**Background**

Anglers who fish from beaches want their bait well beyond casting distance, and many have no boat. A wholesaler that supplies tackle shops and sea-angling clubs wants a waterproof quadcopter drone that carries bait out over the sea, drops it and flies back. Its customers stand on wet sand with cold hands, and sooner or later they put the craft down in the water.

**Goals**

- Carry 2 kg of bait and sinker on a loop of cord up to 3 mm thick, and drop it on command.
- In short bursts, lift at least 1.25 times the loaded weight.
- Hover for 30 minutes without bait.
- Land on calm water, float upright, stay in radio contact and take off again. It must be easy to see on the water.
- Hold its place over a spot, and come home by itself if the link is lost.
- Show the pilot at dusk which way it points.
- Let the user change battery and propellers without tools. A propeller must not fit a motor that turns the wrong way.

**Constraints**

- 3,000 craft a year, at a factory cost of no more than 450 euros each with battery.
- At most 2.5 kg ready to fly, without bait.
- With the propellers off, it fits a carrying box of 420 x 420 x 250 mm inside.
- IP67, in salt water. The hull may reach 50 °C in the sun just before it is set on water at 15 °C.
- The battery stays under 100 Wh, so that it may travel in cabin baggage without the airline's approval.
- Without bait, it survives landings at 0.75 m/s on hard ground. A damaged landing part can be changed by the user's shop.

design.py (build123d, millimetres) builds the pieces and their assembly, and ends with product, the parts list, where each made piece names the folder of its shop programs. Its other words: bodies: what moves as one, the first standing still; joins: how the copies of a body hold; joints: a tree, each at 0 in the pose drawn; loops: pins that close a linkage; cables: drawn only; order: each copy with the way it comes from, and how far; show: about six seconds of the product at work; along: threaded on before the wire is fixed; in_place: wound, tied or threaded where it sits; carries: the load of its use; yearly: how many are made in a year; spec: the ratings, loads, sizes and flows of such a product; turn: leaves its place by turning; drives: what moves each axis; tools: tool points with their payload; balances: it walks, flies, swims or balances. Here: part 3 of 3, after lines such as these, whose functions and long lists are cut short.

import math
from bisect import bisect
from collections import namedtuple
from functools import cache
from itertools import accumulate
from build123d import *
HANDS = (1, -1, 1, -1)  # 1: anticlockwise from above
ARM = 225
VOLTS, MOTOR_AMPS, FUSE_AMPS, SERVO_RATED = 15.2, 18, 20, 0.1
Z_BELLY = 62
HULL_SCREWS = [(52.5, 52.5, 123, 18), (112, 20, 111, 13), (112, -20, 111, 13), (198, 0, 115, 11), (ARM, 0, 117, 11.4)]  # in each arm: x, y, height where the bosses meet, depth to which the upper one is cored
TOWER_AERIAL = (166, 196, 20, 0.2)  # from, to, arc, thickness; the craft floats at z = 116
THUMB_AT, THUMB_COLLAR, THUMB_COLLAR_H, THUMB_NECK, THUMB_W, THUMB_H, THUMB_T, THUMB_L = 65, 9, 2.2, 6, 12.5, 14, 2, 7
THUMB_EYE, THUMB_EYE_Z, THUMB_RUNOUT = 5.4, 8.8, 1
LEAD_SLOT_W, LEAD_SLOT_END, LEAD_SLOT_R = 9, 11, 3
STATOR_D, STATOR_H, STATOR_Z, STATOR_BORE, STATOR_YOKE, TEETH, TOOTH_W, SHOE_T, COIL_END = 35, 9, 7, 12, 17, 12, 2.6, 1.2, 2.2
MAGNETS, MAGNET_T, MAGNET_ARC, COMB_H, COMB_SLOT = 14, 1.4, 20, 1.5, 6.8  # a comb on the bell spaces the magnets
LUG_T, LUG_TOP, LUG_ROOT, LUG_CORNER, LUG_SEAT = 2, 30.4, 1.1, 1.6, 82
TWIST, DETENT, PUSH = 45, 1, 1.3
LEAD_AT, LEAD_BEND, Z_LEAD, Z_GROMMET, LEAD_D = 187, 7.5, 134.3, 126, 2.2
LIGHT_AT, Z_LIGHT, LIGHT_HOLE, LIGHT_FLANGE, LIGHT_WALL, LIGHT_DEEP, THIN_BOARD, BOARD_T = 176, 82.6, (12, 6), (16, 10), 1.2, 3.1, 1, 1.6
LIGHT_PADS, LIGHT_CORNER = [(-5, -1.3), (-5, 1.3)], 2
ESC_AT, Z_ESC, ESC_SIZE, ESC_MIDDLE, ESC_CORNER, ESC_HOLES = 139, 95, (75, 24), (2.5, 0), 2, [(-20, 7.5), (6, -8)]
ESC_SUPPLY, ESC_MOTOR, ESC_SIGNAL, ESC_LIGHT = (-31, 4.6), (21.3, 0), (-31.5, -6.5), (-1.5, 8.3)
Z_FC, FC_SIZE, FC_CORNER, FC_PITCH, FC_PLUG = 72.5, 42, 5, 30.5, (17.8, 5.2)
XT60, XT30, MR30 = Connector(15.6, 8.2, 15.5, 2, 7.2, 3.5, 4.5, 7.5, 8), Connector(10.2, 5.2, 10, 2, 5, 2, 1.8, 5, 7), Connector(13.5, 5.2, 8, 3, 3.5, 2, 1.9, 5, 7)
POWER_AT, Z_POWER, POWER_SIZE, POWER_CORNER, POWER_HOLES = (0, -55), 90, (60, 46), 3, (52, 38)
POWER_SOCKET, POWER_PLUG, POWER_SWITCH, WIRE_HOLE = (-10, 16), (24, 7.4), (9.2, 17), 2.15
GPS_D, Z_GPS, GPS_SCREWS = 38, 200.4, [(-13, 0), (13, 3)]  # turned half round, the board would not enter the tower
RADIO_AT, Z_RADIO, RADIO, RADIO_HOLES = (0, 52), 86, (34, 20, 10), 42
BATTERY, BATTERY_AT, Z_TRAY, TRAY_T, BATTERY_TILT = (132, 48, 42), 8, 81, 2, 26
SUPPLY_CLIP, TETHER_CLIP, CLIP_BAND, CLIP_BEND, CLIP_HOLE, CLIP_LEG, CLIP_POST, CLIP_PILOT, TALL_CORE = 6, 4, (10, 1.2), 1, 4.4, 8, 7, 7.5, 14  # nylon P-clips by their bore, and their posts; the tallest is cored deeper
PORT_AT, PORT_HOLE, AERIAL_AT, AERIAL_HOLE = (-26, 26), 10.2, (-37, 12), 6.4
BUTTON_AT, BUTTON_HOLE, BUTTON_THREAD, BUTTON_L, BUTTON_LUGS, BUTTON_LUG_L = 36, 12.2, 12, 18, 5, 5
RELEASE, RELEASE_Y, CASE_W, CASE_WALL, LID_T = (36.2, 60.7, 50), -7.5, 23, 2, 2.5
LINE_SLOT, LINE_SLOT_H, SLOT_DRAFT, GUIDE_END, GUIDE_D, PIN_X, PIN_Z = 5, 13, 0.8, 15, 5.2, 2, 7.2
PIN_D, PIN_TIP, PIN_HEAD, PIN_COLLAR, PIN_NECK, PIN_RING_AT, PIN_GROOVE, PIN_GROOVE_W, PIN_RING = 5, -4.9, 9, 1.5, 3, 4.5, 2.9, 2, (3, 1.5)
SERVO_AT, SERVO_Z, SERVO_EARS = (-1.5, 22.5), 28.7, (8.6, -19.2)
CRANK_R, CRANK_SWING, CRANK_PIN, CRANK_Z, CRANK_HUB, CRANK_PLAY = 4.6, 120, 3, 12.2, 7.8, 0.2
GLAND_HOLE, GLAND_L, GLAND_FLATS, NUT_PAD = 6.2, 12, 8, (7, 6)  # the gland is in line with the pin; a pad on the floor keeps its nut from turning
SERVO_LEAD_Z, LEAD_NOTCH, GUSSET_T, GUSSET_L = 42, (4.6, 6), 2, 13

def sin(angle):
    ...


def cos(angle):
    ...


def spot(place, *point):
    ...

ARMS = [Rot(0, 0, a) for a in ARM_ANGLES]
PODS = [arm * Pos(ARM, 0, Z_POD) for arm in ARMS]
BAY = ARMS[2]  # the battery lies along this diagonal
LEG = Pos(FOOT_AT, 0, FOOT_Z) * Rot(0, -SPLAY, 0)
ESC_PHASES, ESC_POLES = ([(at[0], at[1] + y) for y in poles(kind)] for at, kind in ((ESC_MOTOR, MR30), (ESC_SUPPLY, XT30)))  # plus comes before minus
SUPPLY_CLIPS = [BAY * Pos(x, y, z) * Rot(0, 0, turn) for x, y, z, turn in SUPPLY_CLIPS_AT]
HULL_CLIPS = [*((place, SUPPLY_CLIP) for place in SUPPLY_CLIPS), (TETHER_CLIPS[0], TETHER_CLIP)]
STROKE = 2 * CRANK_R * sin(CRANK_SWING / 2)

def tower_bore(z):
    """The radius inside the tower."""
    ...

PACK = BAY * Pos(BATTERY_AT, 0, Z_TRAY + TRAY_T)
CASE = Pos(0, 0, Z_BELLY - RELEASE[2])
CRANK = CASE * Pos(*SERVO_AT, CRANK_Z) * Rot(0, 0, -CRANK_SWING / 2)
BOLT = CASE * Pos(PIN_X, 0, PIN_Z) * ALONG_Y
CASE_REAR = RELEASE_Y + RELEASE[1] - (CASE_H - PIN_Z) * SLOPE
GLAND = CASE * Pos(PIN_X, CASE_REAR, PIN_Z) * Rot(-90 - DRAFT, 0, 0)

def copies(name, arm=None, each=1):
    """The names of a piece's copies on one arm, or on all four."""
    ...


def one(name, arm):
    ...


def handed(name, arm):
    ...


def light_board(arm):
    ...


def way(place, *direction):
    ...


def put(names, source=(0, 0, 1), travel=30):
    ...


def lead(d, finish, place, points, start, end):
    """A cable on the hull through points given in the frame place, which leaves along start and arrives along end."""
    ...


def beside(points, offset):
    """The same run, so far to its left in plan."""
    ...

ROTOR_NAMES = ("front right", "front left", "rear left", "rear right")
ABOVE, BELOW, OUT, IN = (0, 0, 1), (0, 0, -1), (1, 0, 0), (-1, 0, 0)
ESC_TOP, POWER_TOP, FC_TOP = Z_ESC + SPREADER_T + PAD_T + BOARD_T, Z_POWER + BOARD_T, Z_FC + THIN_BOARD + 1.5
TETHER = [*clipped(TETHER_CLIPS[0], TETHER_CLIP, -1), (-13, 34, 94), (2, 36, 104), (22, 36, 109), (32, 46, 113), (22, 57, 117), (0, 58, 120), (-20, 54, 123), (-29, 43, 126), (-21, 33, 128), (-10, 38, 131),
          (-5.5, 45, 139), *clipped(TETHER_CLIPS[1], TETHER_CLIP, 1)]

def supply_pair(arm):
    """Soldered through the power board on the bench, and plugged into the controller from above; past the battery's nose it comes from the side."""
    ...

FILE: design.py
def hatch_leads():
    """The satellite board's lead, which passes under the tray, and the tower aerial's."""
    socket, foil = spot(BAY.inverse() * ARMS[0], *fc_plug(1)), tower_bore(TOWER_AERIAL[0]) - 0.9
    satellite = [socket, (-28, -16, 75), (-37, -8, 74), (-38, 8, 73), (-43, 21, 75), (-47, 28, 81), (-44, 32, 86.5), *beside(TETHER, -0.55), (-4, 15, 152), (-1, 4, 170), (0, 0, Z_GPS - 5)]
    coax = [(10, RADIO_AT[1] - RADIO[1] / 2, Z_RADIO + 5), (4, 38, 91), (-12, 39, 99), (-30, 39, 98), (-42, 37, 93), *beside(TETHER, 1.55), (-2.5, 21, 151), (0, foil, 160), (0, foil, TOWER_AERIAL[0] + 2)]
    return [lead(3, "black rubber", BAY, satellite, (-1, -1, 0), ABOVE), lead(1.2, "grey plastic", BAY, coax, (0, -1, 0), ABOVE)]


def slack_loop(x, y, aside):
    """A motor lead from its plug round a loop and back past the socket, which lets the upper shell rise by 70 mm to be unplugged."""
    z, bend, back = ESC_TOP + MR30.high + MR30.plug, 7, 20
    return [(x, y, z), (x - bend, y, z + bend, IN), (x - back, y, z + bend, IN), (x - back - bend, (y + aside) / 2, z, (0, -1, -1.5)), (x - back, aside, z - bend, OUT), (x + 6, aside, z - bend, OUT)]


def arm_leads(arm):
    place, pitch, aside = ARMS[arm], LEAD_D + 0.2, -10.8
    phases = [lead(LEAD_D, "black rubber", place, [*slack_loop(ESC_AT + x, y, aside + k * pitch), (LEAD_AT - 5, aside / 2 + k * pitch, 110), (LEAD_AT, k * pitch, Z_GROMMET - 6, ABOVE), (LEAD_AT, k * pitch, Z_LEAD - LEAD_BEND, ABOVE),
                                                   (LEAD_AT + LEAD_BEND * (1 - cos(45)), k * pitch, Z_LEAD - LEAD_BEND * (1 - sin(45)), (1, 0, 1)), (LEAD_AT + LEAD_BEND, k * pitch, Z_LEAD, OUT),
                                                   (ARM - LEAD_SLOT_END - 3.7, k * pitch, Z_LEAD)], ABOVE, OUT) for k, (x, y) in zip((-1, 0, 1), ESC_PHASES)]
    signal = lead(2, "white plastic", place, [fc_plug(-1), (25, -20, 75.5), (36, -33, 79), (48, -37, 83), (60, -35, 89), (77, -29.5, 96), (90, -20, 98.5), (98, -10, 100), (ESC_AT + ESC_SIGNAL[0] - 3, ESC_SIGNAL[1], ESC_TOP + 1.5)], (1, -1, 0), OUT)
    lamp = lead(1.4, "white plastic", place, [(ESC_AT + ESC_LIGHT[0], ESC_LIGHT[1], ESC_TOP + 5), (143, 9.5, 109, OUT), (170, 9, 107), (183, 6, 101), (185, 2, 91), (179, 0.5, 86),
                                              (LIGHT_AT + LIGHT_PADS[0][0], 0, Z_LIGHT + LIGHT_WALL + THIN_BOARD + 0.7)], ABOVE, IN)
    return [*supply_pair(arm), *phases, signal, lamp]


def fc_plug(side):
    """The mouth of the flight controller's socket on that side of an arm, in the arm's frame."""
    x, y, _ = spot(Rot(0, 0, -45), FC_SIZE / 2, FC_PLUG[1])
    return x, -side * y, FC_TOP


def battery_leads():
    end, top = BATTERY_AT - BATTERY[0] / 2, POWER_TOP + XT60.high + XT60.plug
    x, y = POWER_AT[0] + POWER_SOCKET[0], POWER_AT[1] + POWER_SOCKET[1]
    return [lead(4, colour, BAY, [(end, 8 + k * 2.2, 118), (-77 - k * 2.2, -10, 121 + k), (-58, -33 - k * 2.2, 124 + k * 1.5), (-27 + k * 3, -39, 128.5 + k * 2.5), (x + k * XT60.pitch / 2, y, top)], IN, BELOW)
            for k, colour in ((-1, "red rubber"), (1, "black rubber"))]

def button_leads():
    """Two wires from the power button's lugs, round the power board's edge, to their plug on top."""
    z = Z_BELLY + BUTTON_L + BUTTON_LUG_L - 1
    x, y = POWER_AT[0] + POWER_SWITCH[0], POWER_AT[1] + POWER_SWITCH[1]
    return [lead(1.4, "red plastic", BAY, [(k * BUTTON_LUGS / 2, 1 - BUTTON_AT, z), (k * 2.5, -30, z + 5, ABOVE), (4 + k * 1.5, -29, 99), (7.5 + k, -33.5, 104), (x + k * 0.7, y, POWER_TOP + 7)], (0, 1, 0), BELOW)
            for k in (-1, 1)]


def release_leads():
    """The servo's flat lead round its side and down to the gland, and the sheathed lead from there to the plug."""
    front = SERVO_AT[1] - 6.1
    inner, outer = (PIN_X, CASE_REAR - 6, PIN_Z), (PIN_X, CASE_REAR + GLAND_L, PIN_Z, (0, 1, 0))
    flat = [(SERVO_AT[0], front, SERVO_LEAD_Z), (2, front - 1.8, SERVO_LEAD_Z, OUT), (7, front + 4, SERVO_LEAD_Z, (0, 1, 0)), (7, 33, 37), (7, 37, 25), (6, 37, 14), (3, 41, 8.5), inner]
    sheathed = [inner, outer, (-2, 76, 11), (-14, 82, 18), (-27, 75, 21), (-32, 60, 16), (-29, 44, 8), (PORT_AT[0], 31, 10), (*PORT_AT, RELEASE[2] - 29)]
    return [lead(1.3, "red plastic", CASE, flat, (1, -2, 0), (0, 1, 0)), lead(3, "black rubber", CASE, sheathed, (0, 1, 0), ABOVE)]


def rotor_steps(k):
    lower, upper = ([f"Bearing outer ring-{2 * k + i}", f"Bearing inner ring-{2 * k + i}"] for i in (1, 2))
    # The shaft goes through the upper bearing while the lower seat is open for the anvil; the lower bearing follows, pushed on both of its rings
    spindle = [put(one("Motor base", k)), put(upper), put(one("Motor shaft", k)), put(lower, BELOW), put(f"Shim-{2 * k + 1}", BELOW), put(one("Circlip", k), BELOW)]
    stator = [put([one("Stator core", k), one("Stator winding", k)]), put(f"Shim-{2 * k + 2}")]
    # The finished bell is balanced on a mandrel, and pressed on to a stop in the fixture while the shaft's end stands on the anvil
    bell = [put(one("Bell", k)), put(one("Magnet ring", k), BELOW), put(copies("Magnet", k, MAGNETS), BELOW), put(handed("Hub", k)), put(copies("Hub screw", k, 3))]
    motor = [*spindle, *stator, {"group": f"bell {k + 1}", "steps": bell}, put(f"@bell {k + 1}", travel=40)]
    return [{"group": f"motor {k + 1}", "steps": motor}, put(f"@motor {k + 1}")]


def controller_steps(k):
    return [{"group": f"controller {k + 1}", "steps": [put(one("Speed controller", k)), put([one("Motor socket", k), one("Supply socket", k)])]}, put(f"@controller {k + 1}", travel=50)]


def propeller_steps(k):
    steps = [put(handed("Propeller adapter", k)), put(one("Bayonet spring", k), BELOW), put(handed("Propeller", k)), put(one("Propeller cap", k)), put(copies("Propeller screw", k, 2))]
    far, rise = 1000, DETENT + 0.1
    twist = {"put": [f"@propeller {k + 1}"], "turn": {"at": spot(PODS[k], -far, 0, LUG_TOP), "axis": way(PODS[k], 0, 1, 0), "angle": math.degrees(rise / far)},
             "path": [[0, 0, rise - PUSH], [0, 0, 30]], "lead": -HANDS[k] * (PUSH - rise) * 360 / TWIST, "at": spot(PODS[k], 0, 0, 0)}
    return [{"group": f"propeller {k + 1}", "steps": steps}, twist]


def leg_steps(k):
    down = way(ARMS[k] * LEG, *BELOW)
    return [{"group": f"leg {k + 1}", "steps": [put(one("Leg socket", k)), put(one("Leg", k), down), put(one("Foot", k), down)]}, put(f"@leg {k + 1}", BELOW)]


def joins(k):
    glued = [(one("Stator core", k), one("Motor base", k)), (one("Magnet ring", k), one("Bell", k)), *[(m, one("Magnet ring", k)) for m in copies("Magnet", k, MAGNETS)],
             (one("Light window", k), "Lower shell-1"), (light_board(k), one("Light window", k)), (one("Leg", k), one("Leg socket", k))]
    glued += [(one("Lead sleeve", k), one("Lead grommet", k))]  # potted, and so are the gaps between the three leads in the sleeve
    pressed = [(one("Motor shaft", k), one("Bell", k)), (one("Lead grommet", k), "Upper shell-1"), (one("Foot", k), one("Leg", k)), (one("Bayonet spring", k), handed("Propeller adapter", k)),
               *[(one(f"{kind} plug", k), one(f"{kind} socket", k)) for kind in ("Motor", "Supply")]]
    pressed += [(b, one("Motor base", k)) for b in copies("Bearing outer ring", k, 2)]  # a light fit with retaining compound; shoulders take the thrust
    pressed += [(b, one("Motor shaft", k)) for b in copies("Bearing inner ring", k, 2)]  # a push fit, held between bell and circlip
    pressed += [(one("Hatch insert", k), "Upper shell-1"), *[(i, "Lower shell-1") for i in [one("Belly insert", k), *copies("Leg insert", k, 3)]]]  # knurled and melted in
    soldered = [(one(socket, k), one("Speed controller", k)) for socket in ("Motor socket", "Supply socket")]
    return [[*pair, kind] for kind, pairs in (("glue", glued), ("press", pressed), ("solder", soldered)) for pair in pairs]


def thread(d, pitch, start, end, male=False):
    return {"male": male, "d": d, "pitch": pitch, "from": start, "to": end}


def made(folder, material, finish, **more):
    return {"folder": folder, "material": material, "finish": finish, **more}


def stainless(size):
    return {"bought": size, "material": "stainless steel 316", "finish": "stainless steel"}


def unit(name, material, finish, grams, **more):
    return {"bought": name, "material": material, "finish": finish, "grams": grams, **more}


ALLOY, ANODISED, BLACK, STATOR, SERVO_NAME = "aluminium 6061-T6", "black anodised", "black plastic", "wound stator 3509, 12 slots, 740 KV, 15.2 V 18 A, resin dipped", "hobby servo micro 14 g, metal gears, 0.3 N m, 5 V"
BEARING = "ball bearing S684-2RS 4 x 9 x 4, stainless, rubber seals both sides, marine grease"
TILT_EDGE = spot(PACK, BATTERY[0] / 2, 0, 0)

product = {
    "name": "Waterproof fishing quadcopter",
    "yearly": 3000,
    "balances": True,
    "pieces": {
        "Lower shell": made("lower_shell", "ABS", BLACK),
        "Upper shell": made("upper_shell", "ABS", "#f4641c plastic"),
        "Seam seal": made("seam_seal", "silicone", "grey rubber"),
        "Hatch": made("hatch", "PC-ABS", BLACK),
        "Hatch gasket": made("hatch_gasket", "silicone", "white rubber"),
        "Tower cap": made("tower_cap", "PC-ABS", BLACK),
        "Vent cover": made("vent_cover", "PC-ABS", BLACK),
        "Thumbscrew": made("thumbscrew", "stainless steel 316", "stainless steel", threads=[thread(3, 0.5, (0, 0, -THUMB_RUNOUT), (0, 0, -THUMB_L), True)]),
        "Motor base": made("motor_base", ALLOY, ANODISED),
        "Motor shaft": made("motor_shaft", "stainless steel 420", "stainless steel"),
        "Bell": made("bell", ALLOY, ANODISED),
        "Magnet ring": made("magnet_ring", "stainless steel 430", "blackened steel"),
        "Backing plate": made("backing_plate", "aluminium 5052-H32", "aluminium"),
        "Lead grommet": made("lead_grommet", "rubber EPDM", "black rubber"),
        "Hub CCW": made("hub_ccw", ALLOY, ANODISED),
        "Hub CW": made("hub_cw", ALLOY, ANODISED),
        "Bayonet spring": made("bayonet_spring", "stainless steel 304", "stainless steel", flexible=True),
        "Propeller adapter CCW": made("adapter_ccw", ALLOY, ANODISED),
        "Propeller adapter CW": made("adapter_cw", ALLOY, ANODISED),
        "Propeller CCW": made("propeller_ccw", "PA6-GF30", "#26262a plastic"),
        "Propeller CW": made("propeller_cw", "PA6-GF30", "#26262a plastic"),
        "Propeller cap": made("prop_cap", ALLOY, ANODISED),
        "Leg socket": made("leg_socket", "PA6-GF30", BLACK),
        "Leg": made("leg", ALLOY, ANODISED),
        "Foot": made("foot", "rubber EPDM", "dark grey rubber"),
        "Light window": made("light_window", "PC", "clear"),
        "Heat spreader": made("heat_spreader", "aluminium 5052-H32", ANODISED),
        "Battery tray": made("battery_tray", "ABS", BLACK),
        "Release case": made("release_case", "ABS", BLACK),
        "Release lid": made("release_lid", "ABS", BLACK),
        "Crank": made("crank", "acetal (POM)", "white plastic"),
        "Release pin": made("release_pin", "stainless steel 316", "stainless steel"),
        "Speed controller": made("speed_controller", "FR4", "black"),
        "Flight controller": made("flight_controller", "FR4", "green"),
        "Power board": made("power_board", "FR4", "green"),
        "Satellite board": made("satellite_board", "FR4", "green"),
        "Red light board": made("red_light_board", "FR4", "white"),
        "Green light board": made("green_light_board", "FR4", "white"),
        "Stator core": unit(STATOR, "electrical steel", "dark grey steel", 31),
        "Stator winding": unit(STATOR, "copper", "copper", 22),
        "Magnet": unit("neodymium arc magnet N42SH 6.7 x 9 x 1.4, epoxy coated", "neodymium", "nickel", 0.61),
        "Bearing outer ring": unit(BEARING, "stainless steel 440C", "stainless steel", 0.65),
        "Bearing inner ring": unit(BEARING, "stainless steel 440C", "stainless steel", 0.35),
        "Shim": unit("shim ring 4 x 6 x 0.3, stainless", "stainless steel 304", "stainless steel", 0.04),
        "Circlip": unit("shaft circlip DIN 471 4 x 0.4, groove 3.8 x 0.5, stainless", "stainless spring steel 301", "stainless steel", 0.04, flexible=True),
        "Lead sleeve": unit("adhesive-lined heat-shrink sleeve for three leads", "rubber", "black rubber", 0.4, flexible=True),
        "Vent membrane": unit("self-adhesive ePTFE vent membrane, IP67", "PTFE", "light grey plastic", 0.2, flexible=True),
        "Thermal pad": unit("thermal pad 0.5 mm, 3 W/mK, die cut", "silicone", "light grey rubber", 2),
        "Damper": unit("rubber grommet for a 4 mm hole, 4 x 2.5, 1 mm panel", "rubber", "black rubber", 0.1, flexible=True),
        "Damper sleeve": unit("flanged grommet eyelet 2.8 x 2.3 x 3.1, flange 6 x 0.5, stainless", "stainless steel 304", "stainless steel", 0.15),
        "Supply clip": unit(f"nylon P-clip {SUPPLY_CLIP} mm, 10 wide, M4, black", "PA6", BLACK, 0.65, flexible=True),
        "Hatch lead clip": unit(f"nylon P-clip {TETHER_CLIP} mm, 10 wide, M4, black", "PA6", BLACK, 0.55, flexible=True),
        "Motor socket": unit("MR30 board socket, 3 poles, keyed, 15 A, 30 A peak", "PA6", "yellow plastic", 1.1),
        "Motor plug": unit("MR30 cable plug, 3 poles, keyed, 15 A, 30 A peak", "PA6", "yellow plastic", 1.3),
        "Supply socket": unit("XT30 board socket, 15 A, 30 A peak", "PA6", "yellow plastic", 0.9),
        "Supply plug": unit("XT30 cable plug, 15 A, 30 A peak", "PA6", "yellow plastic", 1),
        "Release gland": unit("brass cable gland M6 x 1 with its O-ring, cable 2 to 3.2 mm, IP68", "brass", "nickel", 3.5, threads=[thread(6, 1, (0, 0, 0), (0, 0, -6), True)]),
        "Release gland nut": unit("gland locknut M6 x 1, hexagon 8", "brass", "nickel", 0.6, threads=[thread(6, 1, (0, 0, 0), (0, 0, 2.5))]),
        "Battery": unit("lithium polymer battery pack 4S LiHV 15.2 V 6500 mAh 25 C, with protection board and thermistor", "lithium polymer", "dark grey plastic", 630),
        "Battery strap": unit("hook-and-loop battery strap 20 x 250", "webbing", "black fabric", 4, flexible=True),
        "Battery socket": unit("XT60 board socket, 60 A, 100 A peak", "PA6", "yellow plastic", 3.5),
        "Battery plug": unit("XT60 cable plug, 60 A, 100 A peak", "PA6", "yellow plastic", 4),
        "Receiver": unit("radio receiver 2.4 GHz, 6 channels, two aerial inputs with diversity, 5 V 0.3 W, with pairing button", "ABS", BLACK, 9),
        "Aerial": unit("sealed bulkhead aerial 2.4 GHz, M6, with its O-ring", "TPE", "black rubber", 4, threads=[thread(6, 1, (0, 0, 0), (0, 0, -7), True)]),
        "Tower aerial": unit("self-adhesive foil dipole aerial 2.4 GHz, 30 x 7, with coaxial lead and plug", "polyimide", BLACK, 0.1, flexible=True),
        "Aerial nut": stainless("ISO4035 M6"),
        "Belly socket": unit("circular connector M8 A, 3 pins, panel, front mount, 60 V, 3 A, IP67, with its O-ring", "brass", "nickel", 6, threads=[thread(10, 0.75, (0, 0, 0), (0, 0, -12), True), thread(8, 1, (0, 0, 3), (0, 0, -4))]),
        "Power button": unit("panel push button 12 mm, latching, flush, 2 A, IP67, with its O-ring", "stainless steel", "stainless steel", 5.8, threads=[thread(12, 0.75, (0, 0, 0), (0, 0, BUTTON_THREAD), True)]),
        "Button nut": unit("thin panel nut M12x0.75, hexagon 14, 2 thick, brass", "brass", "nickel", 1.1, threads=[thread(12, 0.75, (0, 0, 0), (0, 0, 2))]),
        "Belly socket nut": unit("panel nut M10 x 0.75", "brass", "nickel", 1, threads=[thread(10, 0.75, (0, 0, 0), (0, 0, 2.5))]),
        "Release plug": unit("moulded cable plug M8 A, 3 pins, 60 V, 3 A, IP67", "TPU", BLACK, 6, threads=[thread(8, 1, (0, 0, 3), (0, 0, -3.5), True)]),
        "Servo case": unit(SERVO_NAME, "PA6-GF30", BLACK, 13.1),
        "Servo output": unit(SERVO_NAME, "brass", "brass", 0.7, threads=[thread(2, 0.4, (0, 0, 13.8), (0, 0, 9.8))]),
        **{name: {"bought": "INSERT M3x5"} for name in ("Hatch insert", "Leg insert", "Belly insert")},
        **{name: {"bought": size, "material": "rubber EPDM"} for name, size in (("Hull screw seal", "ORING 3x1"), ("Motor screw seal", "ORING 3x1"), ("Pin seal", "ORING 3x1.5"))},
        **{name: stainless("TAPPING 2.9x9.5") for name in ("Hull screw", "Tray screw")},
        **{name: stainless("TAPPING 2.2x9.5") for name in ("Controller screw", "Damper screw")},
        **{name: stainless("TAPPING 2.2x6.5") for name in ("Satellite screw", "Power board screw", "Receiver screw")},
        **{name: stainless("ISO7380 M3x8") for name in ("Leg screw", "Release screw")},
        # Sea water runs down the motor screws' threads; it is stopped under the head by the washer, and between plate and shell by the O-ring
        "Motor screw": stainless("ISO7380 M3x10"),
        "Motor screw washer": unit("self-centring bonded seal M3, 7.5 x 1, stainless ring with EPDM lip, captive on its screw", "stainless steel 316", "stainless steel", 0.2),
        # All machine screws have a locking patch; their names leave it out
        "Servo screw": stainless("TAPPING 1.9x6.5"),
        "Clip screw": stainless("TAPPING 3.5x9.5"),
        "Crank screw": stainless("ISO7045 M2x4"),
        "Hub screw": stainless("ISO4762 M2x10"),
        "Propeller screw": {**stainless("ISO10642 M3x12"), "finish": "blackened steel"},
    },
    "bodies": {
        "hull": ["Lower shell-1"],
        **{f"{name} rotor": [*(one(piece, k) for piece in ("Bell", "Magnet ring", "Motor shaft", "Circlip", "Bayonet spring", "Propeller cap")), *(handed(piece, k) for piece in ("Hub", "Propeller adapter", "Propeller")),
                             *copies("Magnet", k, MAGNETS), *copies("Bearing inner ring", k, 2), *copies("Shim", k, 2), *copies("Hub screw", k, 3), *copies("Propeller screw", k, 2)]
           for k, name in enumerate(ROTOR_NAMES)},
        "crank": ["Servo output-1", "Crank-1", "Crank screw-1"],
        "pin": ["Release pin-1", "Pin seal-1"],
    },
    "joins": [
        *[join for k in range(4) for join in joins(k)],
        ["Light window-5", "Lower shell-1", "glue"], ["Tower cap-1", "Hatch-1", "glue"], ["Vent cover-1", "Hatch-1", "glue"], ["Tower aerial-1", "Hatch-1", "glue"],
        ["Seam seal-1", "Lower shell-1", "press"], ["Hatch gasket-1", "Hatch-1", "press"],
        ["Battery socket-1", "Power board-1", "solder"],
        ["Battery plug-1", "Battery socket-1", "press"],  # held by its sprung contacts, and pulled by hand
        ["Battery strap-1", "Battery tray-1", "tie"], ["Battery strap-1", "Battery-1", "tie"],  # closed by hook and loop
        ["Release lid-1", "Release case-1", "glue"],  # solvent cement; the sealed module is changed as a whole
    ],
    "joints": [
        *[{"name": name, "type": "hinge", "on": "hull", "moves": f"{name} rotor", "at": spot(PODS[k], 0, 0, STATOR_Z), "axis": [0, 0, HANDS[k]]} for k, name in enumerate(ROTOR_NAMES)],
        {"name": "release", "type": "hinge", "on": "hull", "moves": "crank", "at": spot(CRANK, 0, 0, 0), "axis": [0, 0, 1], "range": [0, CRANK_SWING]},
        {"name": "release pin", "type": "slide", "on": "hull", "moves": "pin", "at": spot(BOLT, 0, 0, 0), "axis": [0, 1, 0], "range": [0, STROKE]},
    ],
    "loops": [{"type": "slot", "between": ["pin", "crank"], "at": spot(CRANK, CRANK_R, 0, -2), "axis": [0, 0, 1], "along": [1, 0, 0]}],
    # 740 rpm/V gives 0.013 N m/A. A rotor lifts 5.4 N in empty hover (5,100 rpm, 7 A), 10.3 N with the bait (7,100 rpm, 0.16 N m, 13 A) and 14.6 N at most (8,400 rpm, 0.23 N m, 18 A);
    # the blade's neck then bears 23 and 31 MPa.
    # The servo only meets friction: 17 N on the pin with 2 kg on the line, or 0.085 N m with the yoke's drag, against a third of its stall torque.
    "drives": [
        *[{"joint": name, "by": [one("Stator core", k), f"Magnet-{k * MAGNETS + 1}"], "rated": 0.17, "peak": 0.23, "speed": 67500} for k, name in enumerate(ROTOR_NAMES)],
        {"joint": "release", "by": ["Servo case-1", "Servo output-1"], "rated": SERVO_RATED, "peak": 0.3, "speed": 460},
    ],
    "tools": [{"on": "Release pin-1", "at": spot(BOLT, 0, 0, 0), "payload_kg": 2}],
    "carries": [{"on": ["Release pin-1"], "newtons": 20}],
    # Battery rail, 15.2 V, 14 A in empty hover, 37 A loaded, 72 A peak: battery, 12 AWG leads, XT60, solid-state switch on the power board,
    # and a 20 A fuse and a 16 AWG pair with an XT30 plug to each speed controller (18 A each, transistors for 40 A). The flight controller reads the rail, and lands the craft at 14.2 V.
    # Each controller measures its bridge's current on a 1 milliohm shunt, and holds it to 18 A for ten seconds and to 15 A for good, at any charge; its comparator cuts each pulse at 24 A.
    # A blade that is held stops its motor, which then restarts; the fuse only opens on a failed bridge. All boards have a conformal coat.
    # Each controller drives its motor by three leads through the grommet, on one MR30 plug, and reads the rotor's position from them; there is no brake or encoder.
    # Its six 1 milliohm transistors rectify synchronously, so it loses 1.4 W with the bait and stands 30 K over the arm's air; its thermistor cuts the throttle back at 80 C.
    # 5 V rail, 3 A: a 2 A fuse and a step-down converter on the power board, to the flight controller. From there four-core leads carry throttle and light line (3.3 V) to each controller,
    # which makes its own 3.3 V and switches its arm's light (21 mA); further leads reach the satellite board and the receiver.
    # Release rail, 5 V, 2 A: a 1 A fuse and a second converter, proof against a short, through the flight controller and the belly socket to the servo (0.8 A).
    # The receiver has two aerials: one under the belly for flight, and one in the tower, 50 mm above the water when the craft floats.
    # The power button in the belly feeds only the switch's gates; a capacitor bridges its chatter, and the flight controller holds the switch on while the motors are armed.
    # The pairing button is on the receiver, under the hatch. In flight the motors are stopped from the transmitter.
    # On the flight controller the release's plug has 3 poles, the controllers' 4, the receiver's 5, the power board's 6 and the satellite board's 7, so no lead fits the socket of another kind.
    "cables": [
        *[cable for k in range(4) for cable in arm_leads(k)],
        *battery_leads(),
        *button_leads(),
        *release_leads(),
        *hatch_leads(),
        lead(3, "red plastic", ARMS[1], [fc_plug(1), (25, 18, 75.5), (30, 33, 82), (33, 38, 96), (38, 33, 108), (46, 26, 107), (-POWER_AT[1] - POWER_PLUG[1], POWER_PLUG[0], POWER_TOP + 5)], (1, 1, 0), BELOW),
        lead(3, "white plastic", ARMS[3], [fc_plug(1), (26, 17.5, 75.5), (37, 21, 78), (43.5, 22.5, 85), (49, 24, 92), (RADIO_AT[1], RADIO[0] / 2, Z_RADIO + 7)], (1, 1, 0), (0, -1, 0)),
        lead(1.2, "grey plastic", ARMS[3], [spot(ARMS[3].inverse(), *AERIAL_AT, Z_BELLY + 7), (33.5, 15, 82), (RADIO_AT[1] - RADIO[1] / 2, 10, Z_RADIO + 5)], ABOVE, OUT),
        lead(3, "white plastic", BAY, [fc_plug(1), (28, 20, 75.5), (37, 29, 78), (34, 38, 86), (20, 37, 92), (6, 37, 89), spot(BAY.inverse(), *PORT_AT, Z_BELLY + 15)], (1, 1, 0), BELOW),
    ],
    "order": [
        put("Lower shell-1"), put(copies("Leg insert", each=3) + copies("Belly insert"), BELOW),
        put([*copies("Light window"), "Light window-5"]), put([light_board(k) for k in range(4)]),
        put(["Belly socket-1", "Aerial-1", "Power button-1"], BELOW), put(["Belly socket nut-1", "Aerial nut-1", "Button nut-1"]),
        put(copies("Heat spreader"), travel=50), put(copies("Thermal pad"), travel=50), *[step for k in range(4) for step in controller_steps(k)], put(copies("Controller screw", each=2)),
        {"group": "flight controller", "steps": [put("Flight controller-1"), put(copies("Damper")), put(copies("Damper sleeve"), BELOW)]}, put("@flight controller", travel=60), put(copies("Damper screw")),
        {"group": "power board", "steps": [put("Power board-1"), put("Battery socket-1")]}, put("@power board", travel=60), put(copies("Power board screw")),
        put(copies("Supply plug")),  # they hang on the power board's leads
        put("Receiver-1", travel=60), put(["Receiver screw-1", "Receiver screw-2"]),
        put([*(one("Supply clip", k) for k in range(len(SUPPLY_CLIPS))), "Hatch lead clip-1"], travel=60), put([one("Clip screw", k) for k in range(len(HULL_CLIPS))]),
        put("Battery tray-1", travel=60), put(copies("Tray screw")),
        put("Seam seal-1"), put(copies("Hull screw seal", each=len(HULL_SCREWS))),
        {"group": "upper hull", "steps": [
            put("Upper shell-1"), put(copies("Hatch insert")), put(copies("Lead grommet")), *[step for k in range(4) for step in rotor_steps(k)], put(copies("Motor screw seal", each=4), BELOW),
            put(copies("Backing plate"), BELOW), put(copies("Motor screw washer", each=4), BELOW), put(copies("Motor screw", each=4), BELOW), {"put": copies("Lead sleeve"), "in_place": "threaded"}]},
        put(copies("Motor plug")),  # they hang on the motors' leads, and are plugged in while the upper hull is held above
        put("@upper hull", travel=60), put(copies("Hull screw", each=len(HULL_SCREWS)), BELOW, 70),
        *[step for k in range(4) for step in leg_steps(k)], put(copies("Leg screw", each=3), BELOW),
        {"group": "release", "steps": [
            put("Release case-1"), put("Release gland-1", way(GLAND, *ABOVE)), {"put": ["Release gland nut-1"], "path": [way(GLAND, 0, 0, -6), (0, 0, 30)]},
            {"group": "release pin", "steps": [put("Release pin-1"), put("Pin seal-1", (0, -1, 0))]}, {"put": ["@release pin"], "path": [[0, GUIDE_END - PIN_TIP + 1, 0], [0, 0, 50]]},
            {"group": "release drive", "steps": [put("Release lid-1"), put(["Servo case-1", "Servo output-1"], BELOW), put(["Servo screw-1", "Servo screw-2"], BELOW), put("Crank-1", BELOW), put("Crank screw-1", BELOW)]},
            put("@release drive", travel=50)]},
        put("@release", BELOW), put(copies("Release screw"), BELOW, 60), put("Release plug-1", BELOW),
        {"put": ["Battery-1"], "turn": {"at": TILT_EDGE, "axis": way(BAY, 0, 1, 0), "angle": BATTERY_TILT}, "path": [way(BAY, -110 * cos(BATTERY_TILT), 0, 110 * sin(BATTERY_TILT)), (0, 0, 80)]},
        {"put": ["Battery strap-1"], "in_place": "threaded"}, put("Battery plug-1"),  # the strap goes through the tray before the tray is fitted, and is only closed here
        {"group": "hatch", "steps": [put("Hatch-1"), put("Tower cap-1"), put("Satellite board-1", BELOW, 70), put(["Satellite screw-1", "Satellite screw-2"], BELOW, 70),
                                     {"put": ["Tower aerial-1"], "path": [way(ARMS[3], -5, 0, 0), (0, 0, -60)]}, put("Hatch lead clip-2", BELOW), put(one("Clip screw", len(HULL_CLIPS)), BELOW),
                                     put("Hatch gasket-1", BELOW), put("Vent membrane-1"), put("Vent cover-1")]},
        put("@hatch"), put(copies("Thumbscrew")),
        *[step for k in range(4) for step in propeller_steps(k)],
    ],
    "show": [
        {"move": {name: 360 for name in ROTOR_NAMES}, "seconds": 1.2, "steady": True},
        {"light": True, "seconds": 0.3},
        {"move": {name: 2160 for name in ROTOR_NAMES}, "seconds": 2.2, "steady": True},
        {"move": {**{name: 2880 for name in ROTOR_NAMES}, "release": CRANK_SWING}, "seconds": 0.9, "steady": True},
        {"move": {**{name: 3960 for name in ROTOR_NAMES}, "release": 0}, "seconds": 1.4, "steady": True},
    ],
    "spec": {"grams": 2190, "volts": VOLTS, "watts": 200, "ip": 67, "run_hours": 0.5,
             "work": [{"drive": "release", "by": "motor", "out": "release pin", "travel": 7.5, "newtons": 17, "rated": 1000 * SERVO_RATED}]},
}
